**Background**

Builders of coating and analysis chambers need clean high vacuum with no bearing service between overhauls. We will offer them a magnetically levitated turbomolecular pump. It is clamped straight to the chamber and works with our existing drive converter.

**Goals**

- At least 300 l/s of nitrogen with a splinter screen in the inlet.
- Nitrogen compression of at least 10⁹.
- Runs against 5 mbar of backing pressure, so that a small diaphragm pump is enough.
- Below 10⁻⁸ mbar after an 80 °C bake-out; elastomer seals are allowed.
- No oil or grease anywhere inside.
- Runs in any mounting position.
- Lands safely if power fails at full speed; whatever wears in landing can be replaced at our works.

**Constraints**

- 1,000 pumps a year; works cost under €3,000 without converter.
- At most 270 mm high, within 135 mm of the pump's axis, 12 kg without converter.
- Inlet: ISO-K 160 (180 outside, 12 thick, recess 153 × 4.5).
- Foreline: plain 17 mm tube end for hose or compression coupling, not a KF flange.
- Purge and vent: G1/8.
- Optional cooler: flat face, two M4 threads 30 mm apart.
- Converter: 48 V, 8 A, up to 1,000 Hz, 1.5 A per magnet. It plugs onto two male 25-pin D-subs, 17 mm apart, in a face 118 × 45. From the face's centre: 8.5 mm holes at (52, 12.5) and (−52, −6.5); 6 mm slots, open outward, at (−52, 14.5) and (52, −16).
- Torque from a rotor crash is to be measured to ISO 27892; the pump must stay closed and attached.
- We have CNC lathes, multi-axis mills, grinding, coil winding, balancing, cleaning and leak testing. Regular suppliers cast, forge, extrude, press, laser-cut, mould, heat-treat, plate, and make circuit boards and composites.

---

**1. What the gas and the rotor demand**

Nitrogen reaches an opening at 11.8 l/s per cm². I expect the first blade row to capture about 0.32 of it. Blades from a 40 mm hub to a 120 mm tip give π/4 · (12² − 4²) = 100 cm², so 11.8 · 100 · 0.32 ≈ 380 l/s. That leaves a fifth for the splinter screen.

The converter stops at 1,000 Hz. I run at 980 Hz (58,800 rpm), which gives π · 0.12 · 980 = 369 m/s at the tips.

The other load cases are:
- the levitated assembly's 14 N, in any direction;
- a landing at full speed;
- a rotor crash;
- air pressure on the casing: 1.24 · 0.1 · (55 / 4)² ≈ 23 MPa in the cover, its widest flat wall, against 276 yield.

**2. Two kinds of pumping on one rotor**

At 5 mbar a nitrogen molecule flies only about 0.013 mm between collisions. Blades spaced by millimetres do nothing there, so a blades-only pump fails the backing target. I put a helical drag stage below eight blade rows. I estimate 120-fold compression or more in it, so the last blades see about 0.04 mbar, where the free path is about 1.6 mm.

**3. The spindle goes inside the rotor**

The pumping length is 141 mm, and the spindle reaches 182 mm above the floor. End to end, with 14 mm of inlet above, they would stand 337 mm high against the 270 allowed. So the rotor is a bell over a fixed column that holds bearings and motor, and the pump is 241 mm high. The price is a bell with only 1.5 mm of room round the 70 mm column.

**4. Blades milled, vanes stamped**

- **Rotor:** one piece of 7075-T6, because joints between discs would add imbalance. From the inlet down come two rows of 14 blades, two of 32 and four of 30. Their heights are 9, 5 and 4 mm, and the hub grows from 40 to 70 to 85 mm as the gas is compressed. The narrowest root channels are 6.3, 3.1 and 3.2 mm, so ball cutters of 6, 3 and 3 mm pass.
- **Fixed rows:** a one-piece rotor needs split rings. That makes 16 halves a pump, 16,000 a year. Milling them would work against the €3,000 aim. I stamp them from 5052 sheet, 0.5 mm thick (1.0 for the upper two rows), and bend the vanes up from radial spokes.
- **Spacers:** turned rings clamp the rims. Blade tips clear them by 0.75 mm.

**5. A drag gap that survives speed and heat**

The sleeve is 100 mm outside in a 100.8 mm bore, a gap of 0.4 mm. An aluminium sleeve would grow 49 · 2810 · 302² / 71·10⁹ = 0.18 mm at speed and 0.115 mm over 100 K. With 0.1 mm of landing movement, 0.39 of the 0.4 mm is gone. A hoop-wound carbon tube of 127 GPa grows only about 0.05 mm.

The 6061 stator around it has seven grooves 1.35 mm deep. They narrow from about 10.5 to 6.5 mm, measured along the axis, toward the outlet. They are open at both ends, so a lathe can chase them as a multi-start thread.

**6. A rotor joint that tightens**

Aluminium grows more than steel with heat. A steel spigot in an aluminium bore would loosen, so the bell's 16 mm pilot stands inside the shaft with 0.02 mm interference. One vented M8 screw holds it. A 3 mm pin drives it and keeps it in its balanced position.

**7. Five axes from 1.5 A**

Two radial bearings and one thrust bearing control five axes.

- **Upper radial bearing:** it carries most of the rotor when the pump lies on its side. Poles of 7 × 20 mm with 140 turns and a 0.25 mm gap give 0.39 T at 0.55 A, which is 15 N from a pole pair.
- **Lower radial bearing:** 7 × 10 mm poles and 110 turns give 35 N at 1.5 A, over twice the assembly's weight.
- **Thrust disc:** 50 mm across, between two ring magnets with 0.3 mm gaps. About 0.41 A carries the assembly either way up.
- **Sensing:** sensor cores sit beyond the radial bearings, and a probe faces the shaft's end.
- **Motor:** a two-pole SmCo magnet in a titanium can. With 24 turns a phase I expect 41 V peak between lines, under the 48 V supply.

**8. Where the rotor lands**

Dry hybrid ceramic bearings stand 0.1 mm clear radially and 0.15 mm axially. The magnets' gaps are 0.25 and 0.3 mm, so the rotor meets the bearings before the iron. With the shaft fully tilted, the top blades move about 0.17 mm of their 0.75. A setting ring, ground to suit, centres the axial play.

**9. One set of screws clamps the stack**

If the housing sealed on its end face, its screws would have to close the seal and clamp the stack at once. I seal it radially instead. Six M5 screws press only on the stack and leave a 1.5 mm gap at the joint, which takes up the stack's tolerance. The drag stator is held by this clamping alone, so that it can slip round in a crash.

A crashing rotor tries to turn the base in the housing. At speed it stores about 20 kJ (0.00105 kg·m² at 6,158 rad/s). I take one turn as its shortest stop, which gives 20,000 / 2π ≈ 3,200 N·m. Friction under six screws at 6 kN each holds only 0.15 · 36,000 · 0.06 ≈ 320 N·m, and the screws would then bend across the gap. So six hardened 6 mm dowels, pressed 13 mm into the base, reach up into the housing. On their 143 mm circle each takes 3,200 / (6 · 0.0715) ≈ 7.5 kN. A dowel tips across the gap, so I count only 5 of its 13 mm: 7,500 / (6 · 5) = 250 MPa on aluminium that yields at 276. The dowels have 0.2 mm of play in the housing and the screws 0.5, so the dowels bear first. Their strength isn't shown yet: the margin is only about a tenth on an assumed stop, and play lets them share unevenly. I must work that out before release, and fit thicker or more dowels if needed. The inlet clamps' grip and the casing's hold on fragments also need sums.

**10. Processes and what they ask**

- **Casing parts, column, spacers, yokes:** turned, with holes and flats milled. Round grooves; critical seats in one chucking. The connector block alone is milled all over.
- **Magnet and motor cores, journals:** 0.35 mm electrical steel, stamped, bonded and ground. The thin sensor cores are laser-cut.
- **Shaft:** 42CrMo4, turned, nitrided and ground.
- **Retainers, setting ring, probe carrier, port plate:** laser-cut 304, each of one thickness.
- **Windings in the column:** potted with epoxy, which carries their heat out and keeps gas off them.
- **Finishes:** aluminium stays bare and vacuum-cleaned; soft steel is nickel-plated.

**11. Bought parts**

Carbon tube, magnet, touchdown bearings, damping ring, axial probe, glass-sealed D-sub plugs, FKM O-rings, purge plug, housing dowels, and vented screws for blind holes in the vacuum.

**12. Order of assembly**

1. Put journals, end rings and canned magnet onto the shaft from below, largest bore first; the magnet is bonded, the others are shrunk on.
2. Shrink the wound cores into the column, top one first, with a bar keeping the poles in line. Pot them and fit the upper touchdown bearing.
3. Add the upper yoke with the lower bearings, then shaft, thrust disc, nut, lower yoke, probe and board.
4. Press the dowels into the base, and screw this cartridge into it from below. Add bottom section and connector block.
5. Drop in the drag stator. Bond the carbon sleeve to the rotor, then chill the rotor, fit it and bolt it down.
6. Spin it on its own magnets, trim it with screws in hub and nut, and close the cover.
7. Build up vanes and spacers, lower the housing over its dowels and tighten evenly. Fit stub and purge plug, then leak-test.

**13. Check against the brief**

| Target | Verdict |
|---|---|
| 300 l/s with screen | to be tested; about 380 worked out without it |
| Compression 10⁹ | to be tested; estimate 2 × 10⁹ |
| Backing 5 mbar | to be tested; estimate 9 |
| 10⁻⁸ mbar after 80 °C bake-out | to be tested |
| No oil or grease | met; landing bearings run dry |
| Any position | lift is enough by the sums above; control to be tested |
| Landing at full speed | to be tested; the bearings come out with the cartridge |
| 270 mm high, 135 mm radius | met: 241, and 119 at the connector block's corners |
| 12 kg | met: 10 |
| Inlet, foreline, purge, cooler and converter interfaces | met in size: 180 × 12, recess 153 × 4.5; 17 mm tube; G1/8; two M4 30 mm apart; D-subs 17 mm apart in 118 × 45, holes and slots as given |
| 48 V, 8 A, 1,000 Hz, 1.5 A | 980 Hz met; electrical load to be tested |
| Crash torque, ISO 27892 | to be tested; dowels, inlet clamps and casing are not yet proven for 3,200 N·m, a stop within one turn |
| €3,000 | not costed; stamped vanes and laser-cut plates serve it, but a full costing is due before release |

**Weak spots that stay open**

- I estimate 290 MPa at the upper blades' root corners against 420 yield. Creep and fatigue are still to be worked out; they may ask for larger root radii.
- The first bending mode may lie as low as 1,290 Hz, against 980 running. If a measurement confirms it, the control must damp it or the shaft be stiffened.
- At 120 °C the rotor's seat outgrows the carbon sleeve, and one lengthwise ply takes the bending. Its stress and the bond's need a sum before release.
- The touchdown bearings last only several full-speed landings. Tests must fix the number, and the buyer be asked if it is enough.

design.py (build123d, millimetres) builds the pieces and their assembly, and ends with product, the parts list, where each made piece names the folder of its shop programs. Its other words: bodies: what moves as one, the first standing still; joins: how the copies of a body hold; joints: a tree, each at 0 in the pose drawn; order: each copy with the way it comes from, and how far; show: about six seconds of the product at work; in_place: wound, tied or threaded where it sits; yearly: how many are made in a year; spec: the ratings, loads, sizes and flows of such a product; harnesses: wires and cables with their ends, holds and runs, cut to length. Part 1 of 2:

FILE: design.py
from collections import namedtuple
from itertools import accumulate
from math import atan2, cos, degrees, hypot, radians, sin, tan

from build123d import *


# Sizes that end in _Z, and the z of cores, rings and leads, are heights above the floor; all others belong to their piece.
PITCH = {2.5: 0.45, 3: 0.5, 4: 0.7, 5: 0.8, 8: 1.25}  # metric coarse threads
CLEAR = {2.5: 2.9, 3: 3.4, 4: 4.5, 5: 5.5, 8: 9}
SINK = {2.5: 5.6, 3: 6.72, 4: 8.96}  # ISO 10642 heads
TAP = {"cooler": 7, "port": 9.5, "casing": 10, "column": 7.5, "block": 12.5, "cover": 9.5,  # thread depths
       "upper retainer": 6.5, "lower retainer": 4.5, "board": 6.5, "rotor": 11, "balance": 6}
SLIP, WIDE_SLIP, PLAY, EDGE = 0.04, 0.07, 0.2, 0.5  # centring fits under and over 80 across, loose fit, broken edge
CORD, SEAL_W, SEAL_H = 2, 2.7, 1.5  # face O-rings, squeezed 25%

# Ribbed outside
BODY_D, JOINT_EDGE = 155, 1.5
RIB_PITCH, RIB_R, RIB_DEPTH = 9, 2.5, 1.8
FOOT_RIBS = [13.5 + RIB_PITCH * k for k in range(4)]
BASE_RIBS = [8.5 + RIB_PITCH * k for k in range(7)]
HOUSING_RIBS = [8.5, *(65 + RIB_PITCH * k for k in range(4))]

# Upper housing; the inlet is ISO-K 160, and is installed with a centring ring that carries a splinter screen
HOUSING_Z, HOUSING_H, BOLTING_H = 122, 119, 15
WAIST_D, WAIST_TOP, BAND_FOOT, BAND_TOP = 134, 48.5, 59, 100
FLANGE_D, FLANGE_T, RECESS_D, RECESS_H = 180, 12, 153, 4.5
CLAW_IN, CLAW_OUT, CLAW_H, CLAW_R = 165, 175, 2, 1.5
SNAP_R, SNAP_DROP = 1.5, 5  # groove for the retaining ring of a collar flange
FUNNEL_D, LIP_H, LEAD_IN = 150, 3, 2
HOUSING_CIRCLE = 144
HOUSING_BOLTS = PolarLocations(HOUSING_CIRCLE / 2, 6)
JACKS = PolarLocations(HOUSING_CIRCLE / 2, 2, 30)  # two of the screws, put in here, push the housing off its seal
DOWELS, DOWEL_D, DOWEL_L, DOWEL_SUNK = PolarLocations(143 / 2, 6, 15), 6, 28, 13  # keep the base from turning in the housing in a crash

# Base
BASE_Z, BASE_H, FLAT_H = 50, 70.5, 54
COOLER_FLAT, COOLER_HOLES, COOLER_SINK = 69.5, (10.5, 40.5), 5
SPIGOT_D, SPIGOT_H, BASE_BORE, BASE_FLOOR = 132, 9.5, 116, 13
GLAND_D, GLAND_W, GLAND_UP, GLAND_CORD = 127.4, 3.8, 3.7, 3  # radial seal, squeezed 23%

# Foreline port: a plain tube end for a hose or compression coupling, without the KF16 lip
PORT_ANGLE, PORT_FLAT, PORT_UP = -15, 72, 25
STUB_D, STUB_BORE, STUB_L, STUB_ROOT_D, STUB_ROOT_L, STUB_CONE = 17, 14, 38, 21, 9, 4
STUB_NICK, NICK_R, NICK_DEPTH, STUB_LEAD = 4, 0.5, 0.3, 0.8
PORT_D, COLLAR_D, COLLAR_H, NOSE_L = 19, 30, 3, 4
PLATE_T, PLATE_LOBE, PLATE_FLANK, TEETH, TOOTH_PITCH, TOOTH_R = 2, 23, 19.5, 6, 3.5, 1
PORT_BOLTS, PLATE_EYE, PLATE_EYE_D = PolarLocations(38 / 2, 3, 180), (-19, -8), 2.5

# Bottom section and cover
FOOT_FLAT = 63.5
ROOM_D, ROOM_STEP, WINDOW_W, WINDOW_H, WINDOW_R = 94, 36, 55, 32, 6.5
FOOT_BOLTS, FOOT_SINK = PolarLocations(136 / 2, 4, 45), 8
COVER_D, COVER_T, COVER_BOSS, COVER_BOLTS = 122, 4, 95, PolarLocations(110 / 2, 4, 45)
PURGE_Z, PURGE_FACE, PURGE_SPOT = 27, 75, 18
PURGE_D, PURGE_PITCH, PURGE_CORE, PURGE_L = 9.728, 0.907, 8.8, 10  # G1/8

# Connector block; the plugs are D-sub 25, male
BLOCK_Z, BLOCK_W, BLOCK_H, BLOCK_T, NECK_W, EAR_T = 26.5, 118, 45, 40, 88, 10
BLOCK_BOLTS, HEAD_BORE, BLOCK_SINK = GridLocations(70, 33, 2, 2), 10, 6
EAR_HOLE_D, EAR_HOLES = 8.5, [(52, 12.5), (-52, -6.5)]
EAR_SLOT_W, EAR_SLOTS = 6, [(-52, 14.5), (52, -16)]
MOUTH_W, MOUTH_H, MOUTH_R, MOUTH_DEPTH, MOUTH_EDGE = 42, 11.5, 4, 4, 0.4
POCKET_W, POCKET_H, POCKET_R, POCKET_DEPTH, SEAL_LAND = 58.5, 34.5, 8, 34, 1.2
PLUG_ROWS, PLUG_BOLTS = (8.5, -8.5), GridLocations(47.04, 0, 2, 1)
PLUG_SCREWS = [Pos(0, y) * place for y in PLUG_ROWS for place in PLUG_BOLTS]
PLUG_PINS = [(2.77 * (k - 6), 1.42) for k in range(13)] + [(2.77 * (k - 5.5), -1.42) for k in range(12)]
SHELL_W, SHELL_H, SHELL_R, SHELL_T, SHELL_L, CUP_L = 38.96, 8.36, 2.6, 0.4, 6, 11
PLUG_W, PLUG_H, PLUG_T, PLUG_LAND = 58, 16.8, 5, 0.8  # each plug's flange seals round its mouth and both screws
PLUG_CORD, PLUG_SEAL_W, PLUG_SEAL_H = 1.5, 2, 1.15  # squeezed 23%

# Blade stages from the bottom up, each a row of fixed vanes under a row of blades; pairs are (root, tip)
Vanes = namedtuple("Vanes", "count angle sheet spoke slot tip")
Stage = namedtuple("Stage", "pitch hub blades blade_angles blade_h blade_t vanes")
LOWER = Stage(pitch=8.5, hub=85, blades=30, blade_angles=(26, 17), blade_h=4, blade_t=(0.7, 0.5), vanes=Vanes(25, 20, 0.5, 1.2, 0.6, 59))
MIDDLE = Stage(pitch=11, hub=70, blades=32, blade_angles=(34, 19), blade_h=5, blade_t=(0.7, 0.5), vanes=Vanes(22, 30, 0.5, 1.2, 0.6, 59))
UPPER = Stage(pitch=17, hub=40, blades=14, blade_angles=(57, 24), blade_h=9, blade_t=(1.2, 0.5), vanes=Vanes(12, 25, 1, 2.4, 1, 57))
STAGES = [LOWER] * 4 + [MIDDLE] * 2 + [UPPER] * 2
STACK_Z, TIP_D, BLADE_GAP = 138, 120, 1  # 369 m/s at the tips; an inlet annulus of 100 cm2
*STAGE_Z, STACK_TOP_Z = accumulate((stage.pitch for stage in STAGES), initial=STACK_Z)
SPACER_D, SPACER_BORE, NEST_D, NEST_H, NEST_LAP, INNER_RIM = 126, 121.5, 124, 1.5, 1, 1.5
VENT_D, VENT_UP, VENT_ANGLES = 1.5, 4.5, (90, 270)  # empty the room behind the stack; in the two middle spacers only, lest gas bypass the blades

# Rotor bell and drag stage
ROTOR_Z, BELL_BORE, BELL_H, DOME_BORE, DOME_R, SEAT_Z, WEB_T = 125, 73, 35, 59, 2, 182, 12
PILOT_D, PILOT_L, PILOT_ROOM, PILOT_GRIP = 16, 7, 8, 0.02  # the bell's pilot stands inside the shaft, so that speed and heat tighten it
INDEX_R, INDEX_D, INDEX_L, INDEX_PROUD, WASHER_T = 11.5, 3, 14, 8, 1.6  # the pin drives the bell and keeps it as it was balanced
PULLER_D, PULLER_PITCH, PULLER_L = 20, 1.5, 12  # a bolt in this thread bears on the slackened screw and lifts the bell
HUB_POCKET, HUB_TOP_Z = PULLER_D - PULLER_PITCH, STACK_TOP_Z - BLADE_GAP
HUB_TRIM, TRIM_LAND_D, TRIM_LAND_H = PolarLocations(30 / 2, 12), 79, 3  # holes for balance screws above, a land to cut away below
DRAG_Z, SLEEVE_D, SLEEVE_BORE, SLEEVE_LAP, BOND = 86, 100, 96, 10, 0.05  # the sleeve grows 0.05 at speed, its seat 0.1
DRAG_BORE, DRAG_ROOT, DRAG_STARTS, DRAG_W, DRAG_LEADS = 100.8, 103.5, 7, 6, (90, 97)
DRAG_H, DRAG_MOUTH, DRAG_LAND = STACK_Z - DRAG_Z, 2, 6

# Column and its wound cores, each shrunk in against its own step and then potted
COLUMN_Z, COLUMN_D, COLUMN_H, COLUMN_SHOULDER, COLUMN_NOSE = 42, 70, 135, 116, 56
REGISTER_D, REGISTER_H = 84, 4  # centres the column in the base, below the barrel that the cores swell
COLUMN_FLANGE, COLUMN_BOLTS, COIL_ROOM, COIL_ROOM_Z, RESIN_Z = 104, PolarLocations(94 / 2, 6), 50, 163, 57
Core = namedtuple("Core", "z h d")
UPPER_SENSOR, UPPER_BEARING, MOTOR = Core(155, 4, 58), Core(128, 20, 59), Core(99, 16, 60)
LOWER_BEARING, LOWER_SENSOR = Core(74, 10, 61), Core(61, 4, 62)
CORES = [LOWER_SENSOR, LOWER_BEARING, MOTOR, UPPER_BEARING, UPPER_SENSOR]
CORE_SHRINK, RADIAL_GAP, MOTOR_GAP, SLOT_MOUTH, LINER = 0.08, 0.25, 0.5, 2, 0.2
Slots = namedtuple("Slots", "count tooth inner outer end_turns")
POLES, MOTOR_SLOTS, TURNS_IN, TURNS_OUT = Slots(8, 7, 16, 24.5, 3.5), Slots(12, 3, 16.2, 23, 8), 15.8, 25
COIL_OUT, LINK, BEARING_BUILD, BEARING_COIL_L, SENSOR_BUILD, SENSOR_COIL_L = 23, 1.5, 3, 6.5, 1.5, 4
NOTCH_W, NOTCH_FLOOR = 4, 26.5  # channels for the leads; 3.5 of iron stays for the flux
BEAD_D, BEAD_H, BEAD_R = 2.5, 2, 22  # thermistor, under the motor's end turns
BEAD_Z = MOTOR.z - MOTOR_SLOTS.end_turns - BEAD_H

# Touchdown bearings (bore, outside, width) and their retainers
TOP_RACE, LOW_RACE, DROP_RADIAL, DROP_AXIAL = (30, 42, 7), (15, 24, 5), 0.1, 0.15
DAMPER_D, RETAINER_T, TOP_LIP, LOW_LIP = 43, 2.5, 38, 21
SETTING_T, CLAMP_GAP = 1, 0.3  # the setting ring is ground to suit, 0.8 to 1.2, until the disc drops as far each way
TOP_RETAINER_BOLTS, LOW_RETAINER_BOLTS = PolarLocations(49 / 2, 3), PolarLocations(32 / 2, 3)
LOW_RACE_Z = COLUMN_Z
LOW_RETAINER_Z = LOW_RACE_Z + 2 * LOW_RACE[2]

# Thrust bearing
YOKE_D, YOKE_T, YOKE_FLANGE, YOKE_SPIGOT, BOSS_D = 84, 11, 7, 66, 40
THRUST_IN, THRUST_OUT, THRUST_DEPTH, THRUST_COIL_H, NUT_ROOM = 31, 45, 8.5, 8, 23
DISC_D, DISC_T, DISC_BORE, ABUTMENT_D, AXIAL_GAP = 50, 4, 11, 17.5, 0.3
YOKE_BOLTS = PolarLocations(76 / 2, 3, 90)
WAY_R, WAY_W, LEAD_HOLE, EXIT_R = 28.5, 6, 4, 21
THRUST_R = (THRUST_IN + THRUST_OUT) / 4
UPPER_YOKE_Z = COLUMN_Z - YOKE_FLANGE
DISC_Z = UPPER_YOKE_Z - AXIAL_GAP - DISC_T
LOWER_YOKE_Z = DISC_Z - AXIAL_GAP - YOKE_T
BOSS_H = LOW_RETAINER_Z - CLAMP_GAP - UPPER_YOKE_Z

# Shaft and what is shrunk on it at 160 C; each ring has a seat of its own and falls freely over those below
SHAFT_Z, SHAFT_SHRINK, SEAT_STEP, SEAT_LEAD, HEAD_Z = 22, 0.02, 0.2, 1, 163
Ring = namedtuple("Ring", "z h bore")
LOWER_JOURNAL, LOWER_RING, MAGNET = Ring(59, 28, 19.6), Ring(87, 12, 19.8), Ring(99, 16, 20)
UPPER_RING, UPPER_JOURNAL = Ring(115, 12, 20.2), Ring(127, 36, 20.4)
JOURNAL_D, MAGNET_D, CAN_SHRINK = 29, 24, 0.04
NUT_D, NUT_PITCH, THREAD_L, RELIEF_W, RELIEF_D = 10, 1, 9.5, 2, 8.4
NUT_OUT, NUT_H, NUT_SLOT, NUT_TRIM = 20, 8, 3, PolarLocations(15 / 2, 6, 30)

# Axial probe, its carrier, and the sensor board
PROBE_D, PROBE_PITCH, PROBE_L, PROBE_GAP = 5, 0.5, 10, 0.5  # screwed in to a depth gauged from the shaft's end, and locked
CARRIER_T, CARRIER_ARM, LOCK_NUT_H = 2, 8, 2.5
BOARD_D, BOARD_T, BOARD_FLAT, BOARD_HOLE, POST_R, POST_H, SOCKET_R = 70, 1.6, 24, 3.2, 30, 3, 34
BOARD_BOLTS, BOARD_Z = PolarLocations(POST_R, 3, 90), LOWER_YOKE_Z - CARRIER_T - POST_H - BOARD_T
BOARD_WINDOWS = [(Pos(), 7), (NUT_TRIM.locations[0], 4)]  # for the probe, and for the balance screws of the nut
PICKUP_D, PICKUP_H, PICKUP_R, PICKUP_ANGLE = 5, 7, 8, 150  # counts the nut's slots

# Leads: each set leaves its coil at (r, angle, z) and ends in a plug; the converter gives each magnet up to PEAK_AMPS
Lead = namedtuple("Lead", "ref r angle z awg amps nets")
LINK_R, TACK_Z, LOOP_R, PEAK_AMPS, MOTOR_AMPS = COIL_OUT - EDGE, 49, 44.5, 1.5, 5.4
LEADS = {
    "Motor winding-1": Lead(None, TURNS_OUT, 270, MOTOR.z - 2, 22, MOTOR_AMPS / 2, "U U V V W W"),
    "Upper bearing winding-1": Lead("J4", TURNS_OUT, 0, UPPER_BEARING.z - 2, 26, PEAK_AMPS, "AX1 AX0 AX2 AY1 AY0 AY2"),
    "Lower bearing winding-1": Lead("J5", LINK_R, 45, LOWER_BEARING.z - 3.5, 26, PEAK_AMPS, "BX1 BX0 BX2 BY1 BY0 BY2"),
    "Thrust coil-1": Lead("J6", EXIT_R, 72, UPPER_YOKE_Z + THRUST_DEPTH, 26, PEAK_AMPS, "UP1 UP2"),
    "Thrust coil-2": Lead("J7", THRUST_R, 157.5, LOWER_YOKE_Z + YOKE_T - THRUST_DEPTH, 26, PEAK_AMPS, "DOWN1 DOWN2"),
    "Sensor winding-1": Lead("J8", LINK_R, 180, UPPER_SENSOR.z - 2, 28, 0.04, "EXC1 EXC2 SAX SAY GND"),
    "Sensor winding-2": Lead("J9", LINK_R, 112.5, LOWER_SENSOR.z - 2, 28, 0.04, "EXC1 EXC2 SBX SBY GND"),
    "Thermistor-1": Lead("J10", BEAD_R + BEAD_D / 2, 135, BEAD_Z + BEAD_H / 2, 28, 0.001, "TEMP GND"),
}
PROBE_LEAD = Lead("J3", 9, 270, SHAFT_Z - PROBE_GAP - PROBE_L, 28, 0.04, "EXC1 SZ EXC2")

# Pigtails from the D-sub plugs to two JST PHD sockets under the board; the motor's current bypasses the board
Pigtail = namedtuple("Pigtail", "ref x nets")
SIGNAL = Pigtail("J1", -12, "+5V GND SDA SCL TEMP GND SZ SPEED EXC1 EXC2 SAX SAY SBX SBY")
POWER = Pigtail("J2", 11, "AX1 AX0 AX2 AY1 AY0 AY2 BX1 BX0 BX2 BY1 BY0 BY2 UP1 UP2 DOWN1 DOWN2")
MOTOR_PLUG = Vector(0, -58, 38)

UP = (Align.CENTER, Align.CENTER, Align.MIN)
DOWN = (Align.CENTER, Align.CENTER, Align.MAX)
OUT = (Align.MIN, Align.CENTER)


def polar(r, angle, z=0):
    return r * cos(radians(angle)), r * sin(radians(angle)), z


def side(angle, r, z):
    """A face that looks away from the pump's axis, with its y upward."""
    return Plane(polar(r, angle, z), x_dir=polar(1, angle + 90), z_dir=polar(1, angle))


PORT_FACE = side(PORT_ANGLE, PORT_FLAT, PORT_UP)
BLOCK_FACE = side(-90, FOOT_FLAT, BLOCK_Z)
PURGE_SEAT = side(90, PURGE_FACE, PURGE_Z)
WAYS = [lead.angle for lead in LEADS.values() if lead.z > DISC_Z]


def half_section(*corners):
    """The outline of a turned piece, as (diameter, height)."""
    Polygon(*[(d / 2, z) for d, z in corners], align=None)


def rib_grooves(heights):
    with Locations(*[(BODY_D / 2 - RIB_DEPTH + RIB_R, z) for z in heights]):
        Circle(RIB_R, mode=Mode.SUBTRACT)


def on(face, pattern):
    return [face.location * place for place in pattern]


def above(pattern, z):
    return on(Plane.XY.offset(z), pattern)


def below(pattern, z=0):
    return [place * Rot(180, 0, 0) for place in above(pattern, z)]


def tapped(size, depth):
    Hole(size / 2, depth)
    Hole((size - PITCH[size]) / 2, depth + 2 * PITCH[size])


def countersunk(size):
    CounterSinkHole(CLEAR[size] / 2, SINK[size] / 2, counter_sink_angle=90)


def ring(outside, bore, height):
    with BuildPart() as part:
        Cylinder(outside / 2, height, align=UP)
        Hole(bore / 2)
    return part.part


def dee(width, height, radius):
    """The outline of a D-sub shell, its flanks at 10 degrees."""
    with BuildSketch(mode=Mode.PRIVATE) as shape:
        Trapezoid(width + 2 * radius * (tan(radians(50)) - 1), height, 80, rotation=180)
        fillet(shape.vertices(), radius)
    return shape.sketch


# Casing

def make_housing():
    back, floor, shoulder = HOUSING_H - FLANGE_T, HOUSING_H - RECESS_H, STACK_TOP_Z - HOUSING_Z
    with BuildPart() as housing:
        with BuildSketch(Plane.XZ) as wall:
            half_section(
                (SPIGOT_D + LEAD_IN, 0), (BODY_D - 2 * JOINT_EDGE, 0), (BODY_D, JOINT_EDGE), (BODY_D, BOLTING_H),
                (WAIST_D, BOLTING_H), (WAIST_D, WAIST_TOP), (BODY_D, BAND_FOOT), (BODY_D, BAND_TOP),
                (CLAW_IN, back), (CLAW_IN, back + CLAW_H), (CLAW_OUT, back + CLAW_H), (CLAW_OUT, back),
                (FLANGE_D - 2 * EDGE, back), (FLANGE_D, back + EDGE),
                (FLANGE_D, HOUSING_H - EDGE), (FLANGE_D - 2 * EDGE, HOUSING_H),
                (RECESS_D, HOUSING_H), (RECESS_D, floor), (FUNNEL_D, floor),
                (SPACER_BORE, shoulder + LIP_H), (SPACER_BORE, shoulder), (SPACER_D, shoulder),
                (SPACER_D, SPIGOT_H), (SPIGOT_D, SPIGOT_H), (SPIGOT_D, LEAD_IN))
            fillet(wall.vertices().filter_by(lambda at: at.X > BODY_D / 2 and abs(at.Y - back - CLAW_H) < SLIP), CLAW_R)
            rib_grooves(HOUSING_RIBS)
            with Locations((FLANGE_D / 2, HOUSING_H - SNAP_DROP)):
                Circle(SNAP_R, mode=Mode.SUBTRACT)
        revolve()
        with Locations(above(HOUSING_BOLTS, 0)):
            Cylinder(CLEAR[5] / 2, BOLTING_H, align=UP, mode=Mode.SUBTRACT)
        with JACKS:
            Cylinder(5 / 2, BOLTING_H, align=UP, mode=Mode.SUBTRACT)
        with DOWELS:  # looser than the spigot, which centres, and closer than the screws
            Cylinder((DOWEL_D + PLAY) / 2, BOLTING_H, align=UP, mode=Mode.SUBTRACT)
    return housing.part


def make_base():
    top, spigot, gland = BASE_H + SPIGOT_H, SPIGOT_D - 2 * SLIP, BASE_H + GLAND_UP
    with BuildPart() as base:
        with BuildSketch(Plane.XZ):
            half_section(
                (REGISTER_D + 2 * EDGE, 0), (BODY_D - 2 * JOINT_EDGE, 0), (BODY_D, JOINT_EDGE),
                (BODY_D, BASE_H - JOINT_EDGE), (BODY_D - 2 * JOINT_EDGE, BASE_H), (spigot, BASE_H),
                (spigot, gland), (GLAND_D, gland), (GLAND_D, gland + GLAND_W), (spigot, gland + GLAND_W),
                (spigot, top - EDGE), (spigot - 2 * EDGE, top), (BASE_BORE + 2 * EDGE, top), (BASE_BORE, top - EDGE),
                (BASE_BORE, BASE_FLOOR), (REGISTER_D, BASE_FLOOR), (REGISTER_D, EDGE))
            rib_grooves(BASE_RIBS)
        revolve()
        with Locations(side(-90, COOLER_FLAT, FLAT_H / 2), side(PORT_ANGLE, PORT_FLAT, FLAT_H / 2)):
            Box(BODY_D / 2, FLAT_H, BODY_D / 2, align=UP, mode=Mode.SUBTRACT)
        with Locations([side(-90, COOLER_FLAT, z) for z in COOLER_HOLES]):
            tapped(4, TAP["cooler"])
            CounterSinkHole(4 / 2, COOLER_SINK / 2, TAP["cooler"], 90)
        with Locations(PORT_FACE):
            Hole(PORT_D / 2, PORT_FLAT - COLUMN_D / 2)
            Hole(COLLAR_D / 2, COLLAR_H)
            Hole((PORT_D - PLAY) / 2 + SEAL_W, COLLAR_H + SEAL_H)
        with Locations(on(PORT_FACE, PORT_BOLTS)):
            tapped(4, TAP["port"])
        with Locations(above(HOUSING_BOLTS, BASE_H) + below(FOOT_BOLTS)):
            tapped(5, TAP["casing"])
        with Locations(above(DOWELS, BASE_H)):
            Hole(DOWEL_D / 2, DOWEL_SUNK)
        with Locations(below(COLUMN_BOLTS)):
            tapped(4, TAP["column"])
    return base.part


def make_bottom_section():
    low_seal, top_seal, seat = COVER_BOSS + 2 * SEAL_W, COLUMN_FLANGE + 2 * SEAL_W, COLUMN_FLANGE + PLAY
    with BuildPart() as foot:
        with BuildSketch(Plane.XZ):
            half_section(
                (COVER_D, 0), (BODY_D - 2 * JOINT_EDGE, 0), (BODY_D, JOINT_EDGE),
                (BODY_D, BASE_Z - JOINT_EDGE), (BODY_D - 2 * JOINT_EDGE, BASE_Z),
                (top_seal, BASE_Z), (top_seal, BASE_Z - SEAL_H), (seat, BASE_Z - SEAL_H), (seat, ROOM_STEP),
                (ROOM_D, ROOM_STEP), (ROOM_D, COVER_T + SEAL_H), (low_seal, COVER_T + SEAL_H),
                (low_seal, COVER_T), (COVER_D, COVER_T))
            rib_grooves(FOOT_RIBS)
        revolve()
        with Locations(BLOCK_FACE):
            Box(BODY_D, BODY_D, BODY_D, align=UP, mode=Mode.SUBTRACT)
        with Locations(on(BLOCK_FACE, BLOCK_BOLTS)):
            tapped(5, TAP["block"])
        with BuildSketch(BLOCK_FACE):
            RectangleRounded(WINDOW_W, WINDOW_H, WINDOW_R)
        extrude(amount=-FOOT_FLAT, mode=Mode.SUBTRACT)
        with Locations(PURGE_SEAT):
            Cylinder(PURGE_SPOT / 2, PURGE_L, align=UP, mode=Mode.SUBTRACT)
            Hole(PURGE_D / 2, PURGE_L)
            Hole(PURGE_CORE / 2, PURGE_FACE)
        with Locations(below(FOOT_BOLTS)):
            CounterBoreHole(CLEAR[5] / 2, HEAD_BORE / 2, FOOT_SINK)
        with Locations(below(COVER_BOLTS, COVER_T)):
            tapped(4, TAP["cover"])
    return foot.part


def make_cover():
    with BuildPart() as cover:
        Cylinder((COVER_D - PLAY) / 2, COVER_T, align=UP)
        chamfer(cover.edges().filter_by(GeomType.CIRCLE), EDGE)
        Cylinder(COVER_BOSS / 2, COVER_T + SEAL_H - PLAY, align=UP)
        with Locations(below(COVER_BOLTS)):
            countersunk(4)
    return cover.part


def make_stub():
    nose, collar, tail = PORT_D - PLAY, COLLAR_D - PLAY, -COLLAR_H - NOSE_L
    with BuildPart() as stub:
        with BuildSketch(Plane.XZ):
            half_section(
                (STUB_BORE, tail), (nose, tail), (nose, -COLLAR_H), (collar, -COLLAR_H), (collar, 0),
                (STUB_ROOT_D, 0), (STUB_ROOT_D, STUB_ROOT_L), (STUB_D, STUB_ROOT_L + STUB_CONE),
                (STUB_D, STUB_L - STUB_LEAD), (STUB_D - 2 * STUB_LEAD, STUB_L), (STUB_BORE, STUB_L))
            with Locations((STUB_D / 2 - NICK_DEPTH + NICK_R, STUB_L - STUB_NICK)):
                Circle(NICK_R, mode=Mode.SUBTRACT)
        revolve()
    return stub.part


def make_port_plate():
    with BuildPart() as plate:
        with BuildSketch() as outline:
            RegularPolygon(PLATE_LOBE, 3, major_radius=False)
            RegularPolygon(PLATE_FLANK, 3, major_radius=False, rotation=180, mode=Mode.INTERSECT)
            fillet(outline.vertices(), PLATE_T)
            with PolarLocations(PLATE_FLANK, 3), GridLocations(0, TOOTH_PITCH, 1, TEETH):
                Circle(TOOTH_R, mode=Mode.SUBTRACT)
        extrude(amount=PLATE_T)
        Hole(STUB_ROOT_D / 2 + EDGE)
        with PORT_BOLTS:
            Hole(CLEAR[4] / 2)
        with Locations(PLATE_EYE):
            Hole(PLATE_EYE_D / 2)
    return plate.part


def round_pocket(margin, mode=Mode.ADD):
    """The block's pocket, grown by a margin."""
    return RectangleRounded(POCKET_W + 2 * margin, POCKET_H + 2 * margin, POCKET_R + margin, mode=mode)


def round_shell(margin):
    """The inside of a plug's shell, grown by a margin."""
    return dee(SHELL_W + 2 * margin, SHELL_H + 2 * margin, SHELL_R + margin)


def plug_openings():
    """The mouth that takes the converter's socket, and the throat behind it."""
    return dee(MOUTH_W, MOUTH_H, MOUTH_R), round_shell(SHELL_T + PLAY)


def make_block():
    plugs, (mouth, throat) = Locations([(0, y) for y in PLUG_ROWS]), plug_openings()
    with BuildPart() as block:
        Box(NECK_W, BLOCK_H, BLOCK_T, align=UP)
        with Locations((0, 0, BLOCK_T)):
            Box(BLOCK_W, BLOCK_H, EAR_T, align=DOWN)
        chamfer(block.edges().group_by(Axis.Z)[-1], EDGE)
        with BuildSketch():
            round_pocket(0)
        extrude(amount=POCKET_DEPTH, mode=Mode.SUBTRACT)
        with BuildSketch():
            round_pocket(SEAL_LAND + SEAL_W)
            round_pocket(SEAL_LAND, Mode.SUBTRACT)
        extrude(amount=SEAL_H, mode=Mode.SUBTRACT)
        for outline, depth in ((mouth, MOUTH_DEPTH), (throat, EAR_T)):
            with BuildSketch(Plane.XY.offset(BLOCK_T)), plugs:
                add(outline)
            extrude(amount=-depth, mode=Mode.SUBTRACT)
        with Locations(EAR_HOLES):
            Hole(EAR_HOLE_D / 2)
        with Locations(above(BLOCK_BOLTS, BLOCK_T)):
            CounterBoreHole(CLEAR[5] / 2, HEAD_BORE / 2, BLOCK_SINK)
        chamfer(block.faces().sort_by(Axis.Z)[-1].inner_wires().edges(), MOUTH_EDGE)
        with BuildSketch():
            for x, y in EAR_SLOTS:
                SlotCenterPoint((2 * x, y), (x, y), EAR_SLOT_W)
        extrude(amount=BLOCK_T, mode=Mode.SUBTRACT)
        with Locations(above(PLUG_SCREWS, BLOCK_T)):
            countersunk(3)
    return block.part


# Pumping parts

def row_top(stage, z):
    """The upper face of a stage's blades, on the rotor."""
    return z + stage.pitch - BLADE_GAP - ROTOR_Z


def blade(stage):
    """Twisted and tapered. The upper edge leads: the rotor turns clockwise, seen from the inlet."""
    root, tip = stage.hub / 2, TIP_D / 2
    runs = [stage.blade_h / tan(radians(angle)) for angle in stage.blade_angles]
    with BuildPart() as part:
        for r in (root - 1, tip + 1):
            run, thick = [a + (b - a) * (r - root) / (tip - root) for a, b in (runs, stage.blade_t)]
            with BuildSketch(Plane.YZ.offset(r)), Locations((0, -stage.blade_h / 2)):
                Rectangle(hypot(run, stage.blade_h), thick, rotation=-degrees(atan2(stage.blade_h, run)))
        loft(ruled=True)
        Cylinder(tip, stage.blade_h, rotation=(0, 0, 180), align=DOWN, mode=Mode.INTERSECT)
    return part.part


def make_rotor(bladed=True):
    seat, deck, lap = SEAT_Z - ROTOR_Z, STACK_Z - BLADE_GAP - ROTOR_Z, SLEEVE_BORE - 2 * BOND
    top = {stage: row_top(stage, z) for stage, z in zip(STAGES, STAGE_Z)}
    blades = {stage: blade(stage) for stage in top}
    pilot = PILOT_D + PILOT_GRIP
    with BuildPart() as rotor:
        with BuildSketch(Plane.XZ) as wall:
            half_section(
                (BELL_BORE, -TRIM_LAND_H), (TRIM_LAND_D, -TRIM_LAND_H), (TRIM_LAND_D, 0),
                (lap, 0), (lap, SLEEVE_LAP), (SLEEVE_D, SLEEVE_LAP), (SLEEVE_D, deck),
                (LOWER.hub, deck), (LOWER.hub, top[LOWER]), (MIDDLE.hub, top[LOWER]), (MIDDLE.hub, top[MIDDLE]),
                (UPPER.hub, top[MIDDLE]), (UPPER.hub, top[UPPER]), (HUB_POCKET, top[UPPER]),
                (HUB_POCKET, seat + WEB_T), (CLEAR[8], seat + WEB_T), (CLEAR[8], seat - PILOT_L),
                (pilot - EDGE, seat - PILOT_L), (pilot, seat - PILOT_L + SEAT_LEAD), (pilot, seat),
                (DOME_BORE, seat), (DOME_BORE, BELL_H + (BELL_BORE - DOME_BORE) / 2), (BELL_BORE, BELL_H))
            fillet(wall.vertices().sort_by_distance((DOME_BORE / 2, seat))[0], DOME_R)
        revolve()
        with Locations((0, 0, top[UPPER])):
            Hole(PULLER_D / 2, PULLER_L)
        with Locations(above(HUB_TRIM, top[UPPER])):
            tapped(2.5, TAP["balance"])
        with Locations((INDEX_R, 0, seat)):
            Cylinder(INDEX_D / 2 + BOND, INDEX_PROUD + 1, align=UP, mode=Mode.SUBTRACT)
        for stage in blades if bladed else ():
            with Locations([(0, 0, row_top(stage, z)) for z in levels(stage)]), PolarLocations(0, stage.blades):
                add(blades[stage])
    return rotor.part


def levels(stage):
    return [z for kind, z in zip(STAGES, STAGE_Z) if kind == stage]


def make_drag_sleeve():
    return ring(SLEEVE_D, SLEEVE_BORE, ROTOR_Z + SLEEVE_LAP - DRAG_Z)


def drag_lane(lead):
    with BuildLine() as path:
        Helix(lead, DRAG_H + 2 * DRAG_W, DRAG_ROOT / 2, center=(0, 0, -DRAG_W))
    with BuildPart() as lane:
        with BuildSketch(Plane.XZ), Locations((DRAG_BORE / 2, -DRAG_W)):
            Rectangle(DRAG_W, DRAG_W)
        sweep(path=path.line, is_frenet=True)
        Cylinder(DRAG_ROOT / 2, 3 * DRAG_H, rotation=(0, 0, -30), mode=Mode.INTERSECT)
    return lane.part


def make_drag_stator(grooved=True):
    """Each groove is two lanes of unlike lead, so that it narrows toward the outlet.
    Only the stack clamps it: it lifts out for cleaning, and in a crash it slips round and spares the housing's dowels."""
    body, land, flange, nest = BASE_BORE - EDGE, BASE_BORE - WIDE_SLIP, SPACER_D - PLAY, NEST_D - 2 * SLIP
    ledge = BASE_Z + BASE_H + SPIGOT_H - DRAG_Z
    lanes = [drag_lane(lead) for lead in DRAG_LEADS] if grooved else []
    with BuildPart() as stator:
        with BuildSketch(Plane.XZ):
            half_section((DRAG_BORE, 0), (body - 2 * EDGE, 0), (body, EDGE), (body, ledge - DRAG_LAND - LEAD_IN),
                         (land, ledge - DRAG_LAND), (land, ledge), (flange, ledge),
                         (flange, DRAG_H - NEST_H), (nest, DRAG_H - NEST_H), (nest, DRAG_H),
                         (SPACER_BORE, DRAG_H), (DRAG_BORE, DRAG_H - DRAG_MOUTH))
        revolve()
        for lane in lanes:
            with PolarLocations(0, DRAG_STARTS):
                add(lane, mode=Mode.SUBTRACT)
    return stator.part


def vane_root(stage):
    return stage.hub / 2 + BLADE_GAP + INNER_RIM + stage.vanes.slot


def vane_outline(stage, slot=0):
    """A vane in the flat, beside the spoke along x; with its slot, the window that it leaves."""
    vanes = stage.vanes
    step, root, tip, edge = radians(180 / vanes.count), vane_root(stage) - slot, vanes.tip + slot, vanes.spoke / 2
    back = (edge + vanes.slot - slot) / cos(step)
    return [(root, edge), (tip, edge), (tip, tip * tan(step) - back), (root, root * tan(step) - back)]


def bend_allowance(vanes):
    return radians(vanes.angle) * 1.38 * vanes.sheet


def stator_half(stage):
    """Half a ring of sheet whose vanes are bent up from radial spokes, against the slope of the blades."""
    vanes, (root, tip, *free_edge) = stage.vanes, vane_outline(stage)
    fold = Axis((0, vanes.spoke / 2, 2 * vanes.sheet), (1, 0, 0))
    with BuildPart() as flap:
        with BuildSketch():
            Polygon(root, tip, *[(x, y - bend_allowance(vanes)) for x, y in free_edge], align=None)
        extrude(amount=vanes.sheet)
    with BuildPart() as vane:
        revolve(flap.faces().sort_by(Axis.Y)[0], fold, vanes.angle)
        add(flap.part.rotate(fold, vanes.angle))
    spokes = PolarLocations(0, vanes.count, angular_range=180)
    with BuildPart() as half:
        with BuildSketch():
            Circle((NEST_D - PLAY) / 2)
            Circle(stage.hub / 2 + BLADE_GAP, mode=Mode.SUBTRACT)
            Rectangle(NEST_D, NEST_D, align=(Align.CENTER, Align.MIN), mode=Mode.INTERSECT)
            with spokes:
                Polygon(*vane_outline(stage, vanes.slot), align=None, mode=Mode.SUBTRACT)
        extrude(amount=vanes.sheet)
        with spokes:
            add(vane.part)
    return half.part


def spacer(stage, vents=()):
    """Its skirt centres the stator halves under it and nests on the next spacer."""
    outside, nest, top, skirt = SPACER_D - PLAY, NEST_D - 2 * SLIP, stage.pitch - stage.vanes.sheet, stage.vanes.sheet + NEST_LAP
    with BuildPart() as part:
        with BuildSketch(Plane.XZ):
            half_section((SPACER_BORE, 0), (NEST_D, 0), (NEST_D, -skirt), (outside, -skirt),
                         (outside, top - NEST_H), (nest, top - NEST_H), (nest, top), (SPACER_BORE, top))
        revolve()
        for angle in vents:
            with Locations(side(angle, outside / 2, VENT_UP)):
                Hole(VENT_D / 2, outside - SPACER_BORE)
    return part.part


def make_lower_stator():
    return stator_half(LOWER)


def make_middle_stator():
    return stator_half(MIDDLE)


def make_upper_stator():
    return stator_half(UPPER)


def make_lower_spacer():
    return spacer(LOWER)


def make_middle_spacer():
    return spacer(MIDDLE, VENT_ANGLES)


def make_upper_spacer():
    return spacer(UPPER)


# Spindle: fixed parts

def coil_room(start, mode):
    """The column's stepped bore, from a height upward."""
    for d, top in [*[(core.d, core.z + core.h) for core in CORES], (COIL_ROOM, COIL_ROOM_Z)]:
        Cylinder(d / 2, top - start, align=UP, mode=mode)


def make_column():
    register, flange, race = REGISTER_D - WIDE_SLIP, BASE_Z - COLUMN_Z, COLUMN_H - TOP_RACE[2]
    step = flange + REGISTER_H
    with BuildPart() as column:
        with BuildSketch(Plane.XZ):
            half_section(
                (TOP_LIP, 0), (COLUMN_FLANGE, 0), (COLUMN_FLANGE, flange), (register, flange),
                (register, step - EDGE), (register - 2 * EDGE, step), (COLUMN_D, step), (COLUMN_D, COLUMN_SHOULDER),
                (COLUMN_NOSE, COLUMN_SHOULDER + (COLUMN_D - COLUMN_NOSE) / 2), (COLUMN_NOSE, COLUMN_H),
                (DAMPER_D, COLUMN_H), (DAMPER_D, race), (TOP_LIP, race))
        revolve()
        Cylinder(YOKE_SPIGOT / 2, YOKE_T - YOKE_FLANGE + 1, align=UP, mode=Mode.SUBTRACT)
        coil_room(COLUMN_Z, Mode.SUBTRACT)
        with COLUMN_BOLTS:
            Hole(CLEAR[4] / 2)
        with YOKE_BOLTS:
            Cylinder(4 / 2, step, align=UP, mode=Mode.SUBTRACT)
        with Locations(above(TOP_RETAINER_BOLTS, COLUMN_H)):
            tapped(2.5, TAP["upper retainer"])
    return column.part


def lead_notches(count):
    with PolarLocations(NOTCH_FLOOR, count):
        SlotOverall(2 * NOTCH_W, NOTCH_W, align=OUT, mode=Mode.SUBTRACT)


def pole_core(core, stock):
    """Eight poles in four pairs, for a radial bearing or its sensor; stock is left for grinding."""
    with BuildPart() as part:
        with BuildSketch():
            Circle((core.d + CORE_SHRINK) / 2 + stock)
            Circle(POLES.outer, mode=Mode.SUBTRACT)
            with PolarLocations(0, POLES.count):
                Rectangle(NOTCH_FLOOR, POLES.tooth, align=OUT)
            Circle(JOURNAL_D / 2 + RADIAL_GAP - stock, mode=Mode.SUBTRACT)
            lead_notches(POLES.count)
        extrude(amount=core.h)
    return part.part


def make_upper_sensor_core(stock=0):
    return pole_core(UPPER_SENSOR, stock)


def make_upper_bearing_core(stock=0):
    return pole_core(UPPER_BEARING, stock)


def make_lower_bearing_core(stock=0):
    return pole_core(LOWER_BEARING, stock)


def make_lower_sensor_core(stock=0):
    return pole_core(LOWER_SENSOR, stock)


def pole_winding(core, build, length):
    """A coil on each pole; their links are laced into a ring at each end."""
    with BuildPart() as winding:
        with BuildSketch(*[side(360 * k / POLES.count, COIL_OUT, core.h / 2) for k in range(POLES.count)]):
            RectangleRounded(POLES.tooth + 2 * build, core.h + 2 * build, build)
            Rectangle(POLES.tooth, core.h, mode=Mode.SUBTRACT)
        extrude(amount=-length)
        with BuildSketch(Plane.XY.offset(EDGE - build)):
            Circle(LINK_R)
            Circle(LINK_R - LINK, mode=Mode.SUBTRACT)
        extrude(amount=-EDGE - LINK)
        mirror(about=Plane.XY.offset(core.h / 2))
    return winding.part


def make_sensor_winding():
    return pole_winding(UPPER_SENSOR, SENSOR_BUILD, SENSOR_COIL_L)


def make_lower_bearing_winding():
    return pole_winding(LOWER_BEARING, BEARING_BUILD, BEARING_COIL_L)


def slot_rooms(slots, liner):
    with BuildSketch() as rooms:
        Circle(slots.outer - liner)
        Circle(slots.inner + liner, mode=Mode.SUBTRACT)
        with PolarLocations(0, slots.count):
            Rectangle(NOTCH_FLOOR, slots.tooth + 2 * liner, align=OUT, mode=Mode.SUBTRACT)
    return rooms.sketch


def slot_winding(core, slots, liner):
    """The copper in the lined slots, and a ring of end turns on each face."""
    rooms, turns = slot_rooms(slots, liner), ring(2 * TURNS_OUT, 2 * TURNS_IN, slots.end_turns)
    with BuildPart() as winding:
        extrude(rooms, core.h)
        with Locations((0, 0, -slots.end_turns), (0, 0, core.h)):
            add(turns)
        ends = winding.edges().group_by(Axis.Z)
        fillet(ends[0] + ends[-1], 1)
    return winding.part


def make_upper_bearing_winding(liner=LINER):
    return slot_winding(UPPER_BEARING, POLES, liner)


def make_motor_winding(liner=LINER):
    return slot_winding(MOTOR, MOTOR_SLOTS, liner)


def make_motor_core(stock=0):
    rooms = slot_rooms(MOTOR_SLOTS, 0)
    with BuildPart() as core:
        with BuildSketch():
            Circle((MOTOR.d + CORE_SHRINK) / 2 + stock)
            Circle(JOURNAL_D / 2 + MOTOR_GAP - stock, mode=Mode.SUBTRACT)
            add(rooms, mode=Mode.SUBTRACT)
            with PolarLocations(0, MOTOR_SLOTS.count, 180 / MOTOR_SLOTS.count):
                Rectangle(MOTOR_SLOTS.inner + 1, SLOT_MOUTH, align=OUT, mode=Mode.SUBTRACT)
            lead_notches(4)
        extrude(amount=MOTOR.h)
    return core.part


def make_column_potting():
    """Filled epoxy, poured round a silicone mandrel: it carries the coils' heat to the column and keeps the gas off them."""
    sensor = make_sensor_winding()
    stators = [(make_lower_sensor_core(), sensor), (make_lower_bearing_core(), make_lower_bearing_winding()),
               (make_motor_core(), make_motor_winding(0)),
               (make_upper_bearing_core(), make_upper_bearing_winding(0)), (make_upper_sensor_core(), sensor)]
    with BuildPart() as resin:
        coil_room(RESIN_Z, Mode.ADD)
        with Locations((0, 0, COIL_ROOM_Z - RESIN_Z)):
            CounterBoreHole(JOURNAL_D / 2 + MOTOR_GAP, TOP_LIP / 2, 1)
        for core, parts in zip(CORES, stators):
            for part in parts:
                add(Pos(0, 0, core.z - RESIN_Z) * part, mode=Mode.SUBTRACT)
        with Locations(polar(BEAD_R, LEADS["Thermistor-1"].angle, BEAD_Z - RESIN_Z)):
            Cylinder(BEAD_D / 2, BEAD_H, align=UP, mode=Mode.SUBTRACT)
        for lead in LEADS.values():  # the leads are cast in; their ways are drawn open
            if lead.z > RESIN_Z:
                with BuildSketch(Plane.XZ.rotated((0, 0, lead.angle))):
                    with Locations((TURNS_OUT + EDGE, lead.z + 2 + UPPER_SENSOR.h - RESIN_Z)):
                        Rectangle(WAY_R, COLUMN_H, align=(Align.MIN, Align.MAX))
                    with Locations((lead.r - EDGE, lead.z - RESIN_Z)):
                        Rectangle(WAY_R, NOTCH_W, align=OUT)
                extrude(amount=NOTCH_W / 2 + PLAY, both=True, mode=Mode.SUBTRACT)
    return resin.part


def lead_ways(angles, r, floor=0):
    """Slots that are open to the rim, so that a yoke comes off past the leads and their plugs."""
    with BuildSketch(Plane.XY.offset(floor)) as ways, Locations([Rot(0, 0, angle) * Pos(r - WAY_W / 2, 0) for angle in angles]):
        SlotOverall(YOKE_D / 2, WAY_W, align=OUT)
    extrude(ways.sketch, YOKE_D, mode=Mode.SUBTRACT)


def yoke_holes():
    with YOKE_BOLTS:
        Hole(CLEAR[4] / 2)
    lead_ways(WAYS, WAY_R)


def make_upper_yoke():
    """Lifts the thrust disc, and houses the lower touchdown bearings. The coil goes in leads first, through the groove's floor."""
    spigot, race, groove = YOKE_SPIGOT - SLIP, LOW_RACE_Z - SETTING_T - UPPER_YOKE_Z, ring(THRUST_OUT, THRUST_IN, THRUST_DEPTH)
    with BuildPart() as yoke:
        with BuildSketch(Plane.XZ):
            half_section(
                (LOW_LIP, 0), (YOKE_D, 0), (YOKE_D, YOKE_FLANGE), (spigot, YOKE_FLANGE), (spigot, YOKE_T),
                (BOSS_D, YOKE_T), (BOSS_D, BOSS_H), (LOW_RACE[1], BOSS_H), (LOW_RACE[1], race), (LOW_LIP, race))
        revolve()
        add(groove, mode=Mode.SUBTRACT)
        yoke_holes()
        lead_ways([LEADS["Thrust coil-1"].angle], EXIT_R, THRUST_COIL_H)
        with Locations(above(LOW_RETAINER_BOLTS, BOSS_H)):
            tapped(2.5, TAP["lower retainer"])
    return yoke.part


def make_lower_yoke():
    """Pulls the thrust disc down; its rim sets both axial gaps."""
    rim, groove = UPPER_YOKE_Z - LOWER_YOKE_Z, ring(THRUST_OUT, THRUST_IN, THRUST_DEPTH)
    with BuildPart() as yoke:
        with BuildSketch(Plane.XZ):
            half_section((NUT_ROOM, 0), (YOKE_D, 0), (YOKE_D, rim), (YOKE_SPIGOT, rim), (YOKE_SPIGOT, YOKE_T), (NUT_ROOM, YOKE_T))
        revolve()
        with Locations((0, 0, YOKE_T - THRUST_DEPTH)):
            add(groove, mode=Mode.SUBTRACT)
        yoke_holes()
        with Locations(polar(THRUST_R, LEADS["Thrust coil-2"].angle)):
            Hole(LEAD_HOLE / 2)
        with Locations(below(BOARD_BOLTS)):
            tapped(3, TAP["board"])
    return yoke.part


def make_thrust_coil():
    return ring(THRUST_OUT - PLAY, THRUST_IN + PLAY, THRUST_COIL_H)


def retainer(outside, bore, bolts):
    with BuildPart() as part:
        Cylinder(outside / 2, RETAINER_T, align=UP)
        Hole(bore / 2)
        with Locations(above(bolts, RETAINER_T)):
            countersunk(2.5)
    return part.part


def make_upper_retainer():
    return retainer(COLUMN_NOSE, TOP_LIP, TOP_RETAINER_BOLTS)


def make_lower_retainer():
    return retainer(BOSS_D, LOW_LIP, LOW_RETAINER_BOLTS)


def make_setting_ring(stock=0):
    return ring(LOW_RACE[1] - PLAY, LOW_LIP, SETTING_T + stock)


def make_probe_carrier(threaded=True):
    with BuildPart() as carrier:
        with BuildSketch():
            for at in BOARD_BOLTS:
                SlotCenterPoint(at.position / 2, at.position, CARRIER_ARM)
        extrude(amount=CARRIER_T)
        if threaded:
            Hole(PROBE_D / 2)
        with BOARD_BOLTS:
            Hole(BOARD_HOLE / 2)
    return carrier.part


def make_board():
    with BuildPart() as board:
        Cylinder(BOARD_D / 2, BOARD_T, align=UP)
        split(bisect_by=Plane.XZ.offset(BOARD_FLAT), keep=Keep.BOTTOM)
        with BOARD_BOLTS:
            Hole(BOARD_HOLE / 2)
        for at, d in BOARD_WINDOWS:
            with Locations(at):
                Hole(d / 2)
    return board.part


# Spindle: turning parts

def shaft_profile(stock=0):
    """The ground outline of the shaft, as (diameter, height); each ring's seat begins with a cone."""
    low, high = LOW_RACE_Z - DROP_AXIAL, LOW_RETAINER_Z + DROP_AXIAL
    disc, neck, head = DISC_BORE - 0.01, LOW_RACE[0] - 2 * DROP_RADIAL, TOP_RACE[0] - 2 * DROP_RADIAL
    corners = [(disc, SHAFT_Z + THREAD_L + RELIEF_W), (disc, low), (neck, low), (neck, high), (ABUTMENT_D, high), (ABUTMENT_D, LOWER_JOURNAL.z)]
    for z, _, bore in (LOWER_JOURNAL, LOWER_RING, MAGNET, UPPER_RING, UPPER_JOURNAL):
        corners += [(bore + SHAFT_SHRINK - SEAT_STEP, z), (bore + SHAFT_SHRINK, z + SEAT_LEAD)]
    corners += [(UPPER_JOURNAL.bore + SHAFT_SHRINK, HEAD_Z), (head, HEAD_Z), (head, SEAT_Z)]
    return [(d + 2 * stock, z - SHAFT_Z) for d, z in corners]


def make_shaft(stock=0):
    top, recess, relief = SEAT_Z - SHAFT_Z + stock, PILOT_D - 2 * stock, THREAD_L + RELIEF_W
    *outline, (head, _) = shaft_profile(stock)
    floor, lead = SEAT_Z - SHAFT_Z - PILOT_ROOM, 0.7 * NUT_PITCH
    with BuildPart() as shaft:
        with BuildSketch(Plane.XZ):
            half_section((0, 0), (NUT_D - 2 * lead, 0), (NUT_D, lead), (NUT_D, THREAD_L), (RELIEF_D, THREAD_L), (RELIEF_D, relief),
                         *outline, (head, top), (PILOT_D + 2 * (EDGE + stock), top), (recess, top - EDGE - 2 * stock),
                         (recess, floor), (0, floor))
        revolve()
        with Locations((0, 0, floor)):
            tapped(8, TAP["rotor"])
        with Locations((INDEX_R, 0, top)):
            Hole(INDEX_D / 2, INDEX_L - INDEX_PROUD + stock)
    return shaft.part


def make_upper_journal(stock=0):
    return ring(JOURNAL_D + 2 * stock, UPPER_JOURNAL.bore - 2 * stock, UPPER_JOURNAL.h)


def make_lower_journal(stock=0):
    return ring(JOURNAL_D + 2 * stock, LOWER_JOURNAL.bore - 2 * stock, LOWER_JOURNAL.h)


def make_upper_end_ring(stock=0):
    """The end rings keep the magnet's flux out of the journals."""
    return ring(JOURNAL_D, UPPER_RING.bore - 2 * stock, UPPER_RING.h)


def make_lower_end_ring(stock=0):
    return ring(JOURNAL_D, LOWER_RING.bore - 2 * stock, LOWER_RING.h)


def make_magnet_can(stock=0):
    return ring(JOURNAL_D, MAGNET_D - CAN_SHRINK - 2 * stock, MAGNET.h)


def make_thrust_disc():
    with BuildPart() as disc:
        Cylinder(DISC_D / 2, DISC_T, align=UP)
        Cylinder(ABUTMENT_D / 2, LOW_RACE_Z - DROP_AXIAL - DISC_Z, align=UP)
        Hole(DISC_BORE / 2)
    return disc.part


def make_shaft_nut():
    """Turned true to its thread. The slot takes the spanner and marks each half turn; the holes take balance screws."""
    with BuildPart() as nut:
        Cylinder(NUT_OUT / 2, NUT_H, align=UP)
        Hole(NUT_D / 2)
        Box(2 * NUT_OUT, NUT_SLOT, NUT_SLOT, align=UP, mode=Mode.SUBTRACT)
        with Locations(below(NUT_TRIM)):
            tapped(2.5, TAP["balance"])
    return nut.part


# Bought parts

def hex_socket(z, across, depth):
    with BuildSketch(Plane.XY.offset(z)) as socket:
        RegularPolygon(across / 2, 6, major_radius=False)
    extrude(socket.sketch, -depth, mode=Mode.SUBTRACT)


def make_cap_screw(size, length, vented=False):
    head, key = {3: (5.5, 2.5), 4: (7, 3), 5: (8.5, 4), 8: (13, 6)}[size]
    with BuildPart() as screw:
        Cylinder(head / 2, size, align=UP)
        chamfer(screw.edges().sort_by(Axis.Z)[-1], size / 10)
        Cylinder(size / 2, length, align=DOWN)
        hex_socket(size, key, 0.55 * size)
        if vented:  # for blind holes in the vacuum
            Hole(size / 8)
    return screw.part


def make_sunk_screw(size, length, vented=False):
    with BuildPart() as screw:
        Cone(size / 2, SINK[size] / 2, (SINK[size] - size) / 2, align=DOWN)
        Cylinder(size / 2, length, align=DOWN)
        hex_socket(0, {2.5: 1.5, 3: 2, 4: 2.5}[size], 0.44 * size)
        if vented:
            Hole(size / 8)
    return screw.part


def make_balance_screw():
    with BuildPart() as screw:
        Cylinder(2.5 / 2, 4, align=DOWN)
        hex_socket(0, 1.3, 1.5)
        Hole(2.5 / 8)
    return screw.part


def make_probe_nut():
    with BuildPart() as nut:
        with BuildSketch():
            RegularPolygon(8 / 2, 6, major_radius=False)
        extrude(amount=LOCK_NUT_H)
        Hole(PROBE_D / 2)
    return nut.part


def make_o_ring(bore, cord=CORD):  # drawn free, not squeezed
    with BuildPart() as seal:
        Torus((bore + cord) / 2, cord / 2)
    return seal.part


def laid_o_ring(path, cord):
    with BuildPart() as seal:
        with BuildSketch(Plane(path @ 0, z_dir=path % 0)):
            Circle(cord / 2)
        sweep(path=path)
    return seal.part


def make_block_o_ring():
    with BuildSketch() as path:
        round_pocket(SEAL_LAND + CORD / 2)
    return laid_o_ring(path.wire(), CORD)


def plug_flange(inset, mode=Mode.ADD):
    SlotOverall(PLUG_W - 2 * inset, PLUG_H - 2 * inset, mode=mode)


def make_plug_o_ring():
    with BuildSketch() as path:
        plug_flange(PLUG_LAND + PLUG_SEAL_W / 2)
    return laid_o_ring(path.wire(), PLUG_CORD)


def make_touchdown_bearing(bore, outside, width):  # rings and balls are one solid
    return ring(outside, bore, width)

def make_plug_shell():
    outside, inside = round_shell(SHELL_T), round_shell(0)
    with BuildPart() as shell:
        with BuildSketch():
            plug_flange(0)
        extrude(amount=-PLUG_T)
        with BuildSketch():
            plug_flange(PLUG_LAND)
            plug_flange(PLUG_LAND + PLUG_SEAL_W, Mode.SUBTRACT)
        extrude(amount=-PLUG_SEAL_H, mode=Mode.SUBTRACT)
        extrude(outside, SHELL_L)
        extrude(inside, SHELL_L, both=True, mode=Mode.SUBTRACT)
        with PLUG_BOLTS:  # blind bushes
            Cylinder(5 / 2, 6.5, align=DOWN)
            Hole(3 / 2, 5.5)
    return shell.part


def make_plug_insert():
    inside = round_shell(0)
    with BuildPart() as insert:
        extrude(inside, -PLUG_T)
        with Locations(PLUG_PINS):
            Cylinder(0.5, SHELL_L - 0.8, align=UP)
            Cylinder(0.8, CUP_L, align=DOWN)
    return insert.part


def make_purge_plug():
    with BuildPart() as plug:
        Cylinder(14 / 2, 3, align=UP)
        Cylinder(PURGE_D / 2, 8, align=DOWN)
        hex_socket(3, 5, 5)
    return plug.part


def make_round(d, height):
    with BuildPart() as part:
        Cylinder(d / 2, height, align=UP)
    return part.part


PORT = Pos(0, 0, BASE_Z) * PORT_FACE.location
BLOCK = BLOCK_FACE.location
PLUGS = [BLOCK * Pos(0, y, POCKET_DEPTH) for y in PLUG_ROWS]
COLUMN_TOP_Z, CARRIER_Z, NUT_Z = COLUMN_Z + COLUMN_H, LOWER_YOKE_Z - CARRIER_T, DISC_Z - NUT_H
TRIMMED = above(HUB_TRIM, HUB_TOP_Z)[5:8:2] + below(NUT_TRIM, NUT_Z)[:1]  # places and lengths differ from rotor to rotor


def halves(stage):
    """The joints of neighbouring stator rings lie a quarter turn apart."""
    return [Pos(0, 0, z) * Rot(0, 0, 90 * k + turn) for k, z in enumerate(levels(stage)) for turn in (0, 180)]


if __name__ == "__main__":
    stators = {LOWER: make_lower_stator(), MIDDLE: make_middle_stator(), UPPER: make_upper_stator()}
    shell, insert, sensor_winding = make_plug_shell(), make_plug_insert(), make_sensor_winding()
    assembly = Compound(children=[
        Pos(0, 0, BASE_Z) * make_base(),  # Base-1
        Pos(0, 0, HOUSING_Z) * make_housing(),  # Housing-1
        Pos(0, 0, BASE_Z + BASE_H + GLAND_UP + GLAND_W / 2) * make_o_ring(127, GLAND_CORD),  # Housing O-ring-1
        *[at * make_cap_screw(5, 25) for at in above(HOUSING_BOLTS, HOUSING_Z + BOLTING_H)],  # Housing screw
        *[at * make_round(DOWEL_D, DOWEL_L) for at in above(DOWELS, BASE_Z + BASE_H - DOWEL_SUNK)],  # Housing dowel
        Pos() * make_bottom_section(),  # Bottom section-1
        Pos(0, 0, BASE_Z - SEAL_H / 2) * make_o_ring(COLUMN_FLANGE),  # Bottom O-ring-1
        *[at * make_cap_screw(5, 50) for at in below(FOOT_BOLTS, FOOT_SINK)],  # Bottom screw
        Pos() * make_cover(),  # Cover-1
        Pos(0, 0, COVER_T + SEAL_H / 2) * make_o_ring(COVER_BOSS),  # Cover O-ring-1
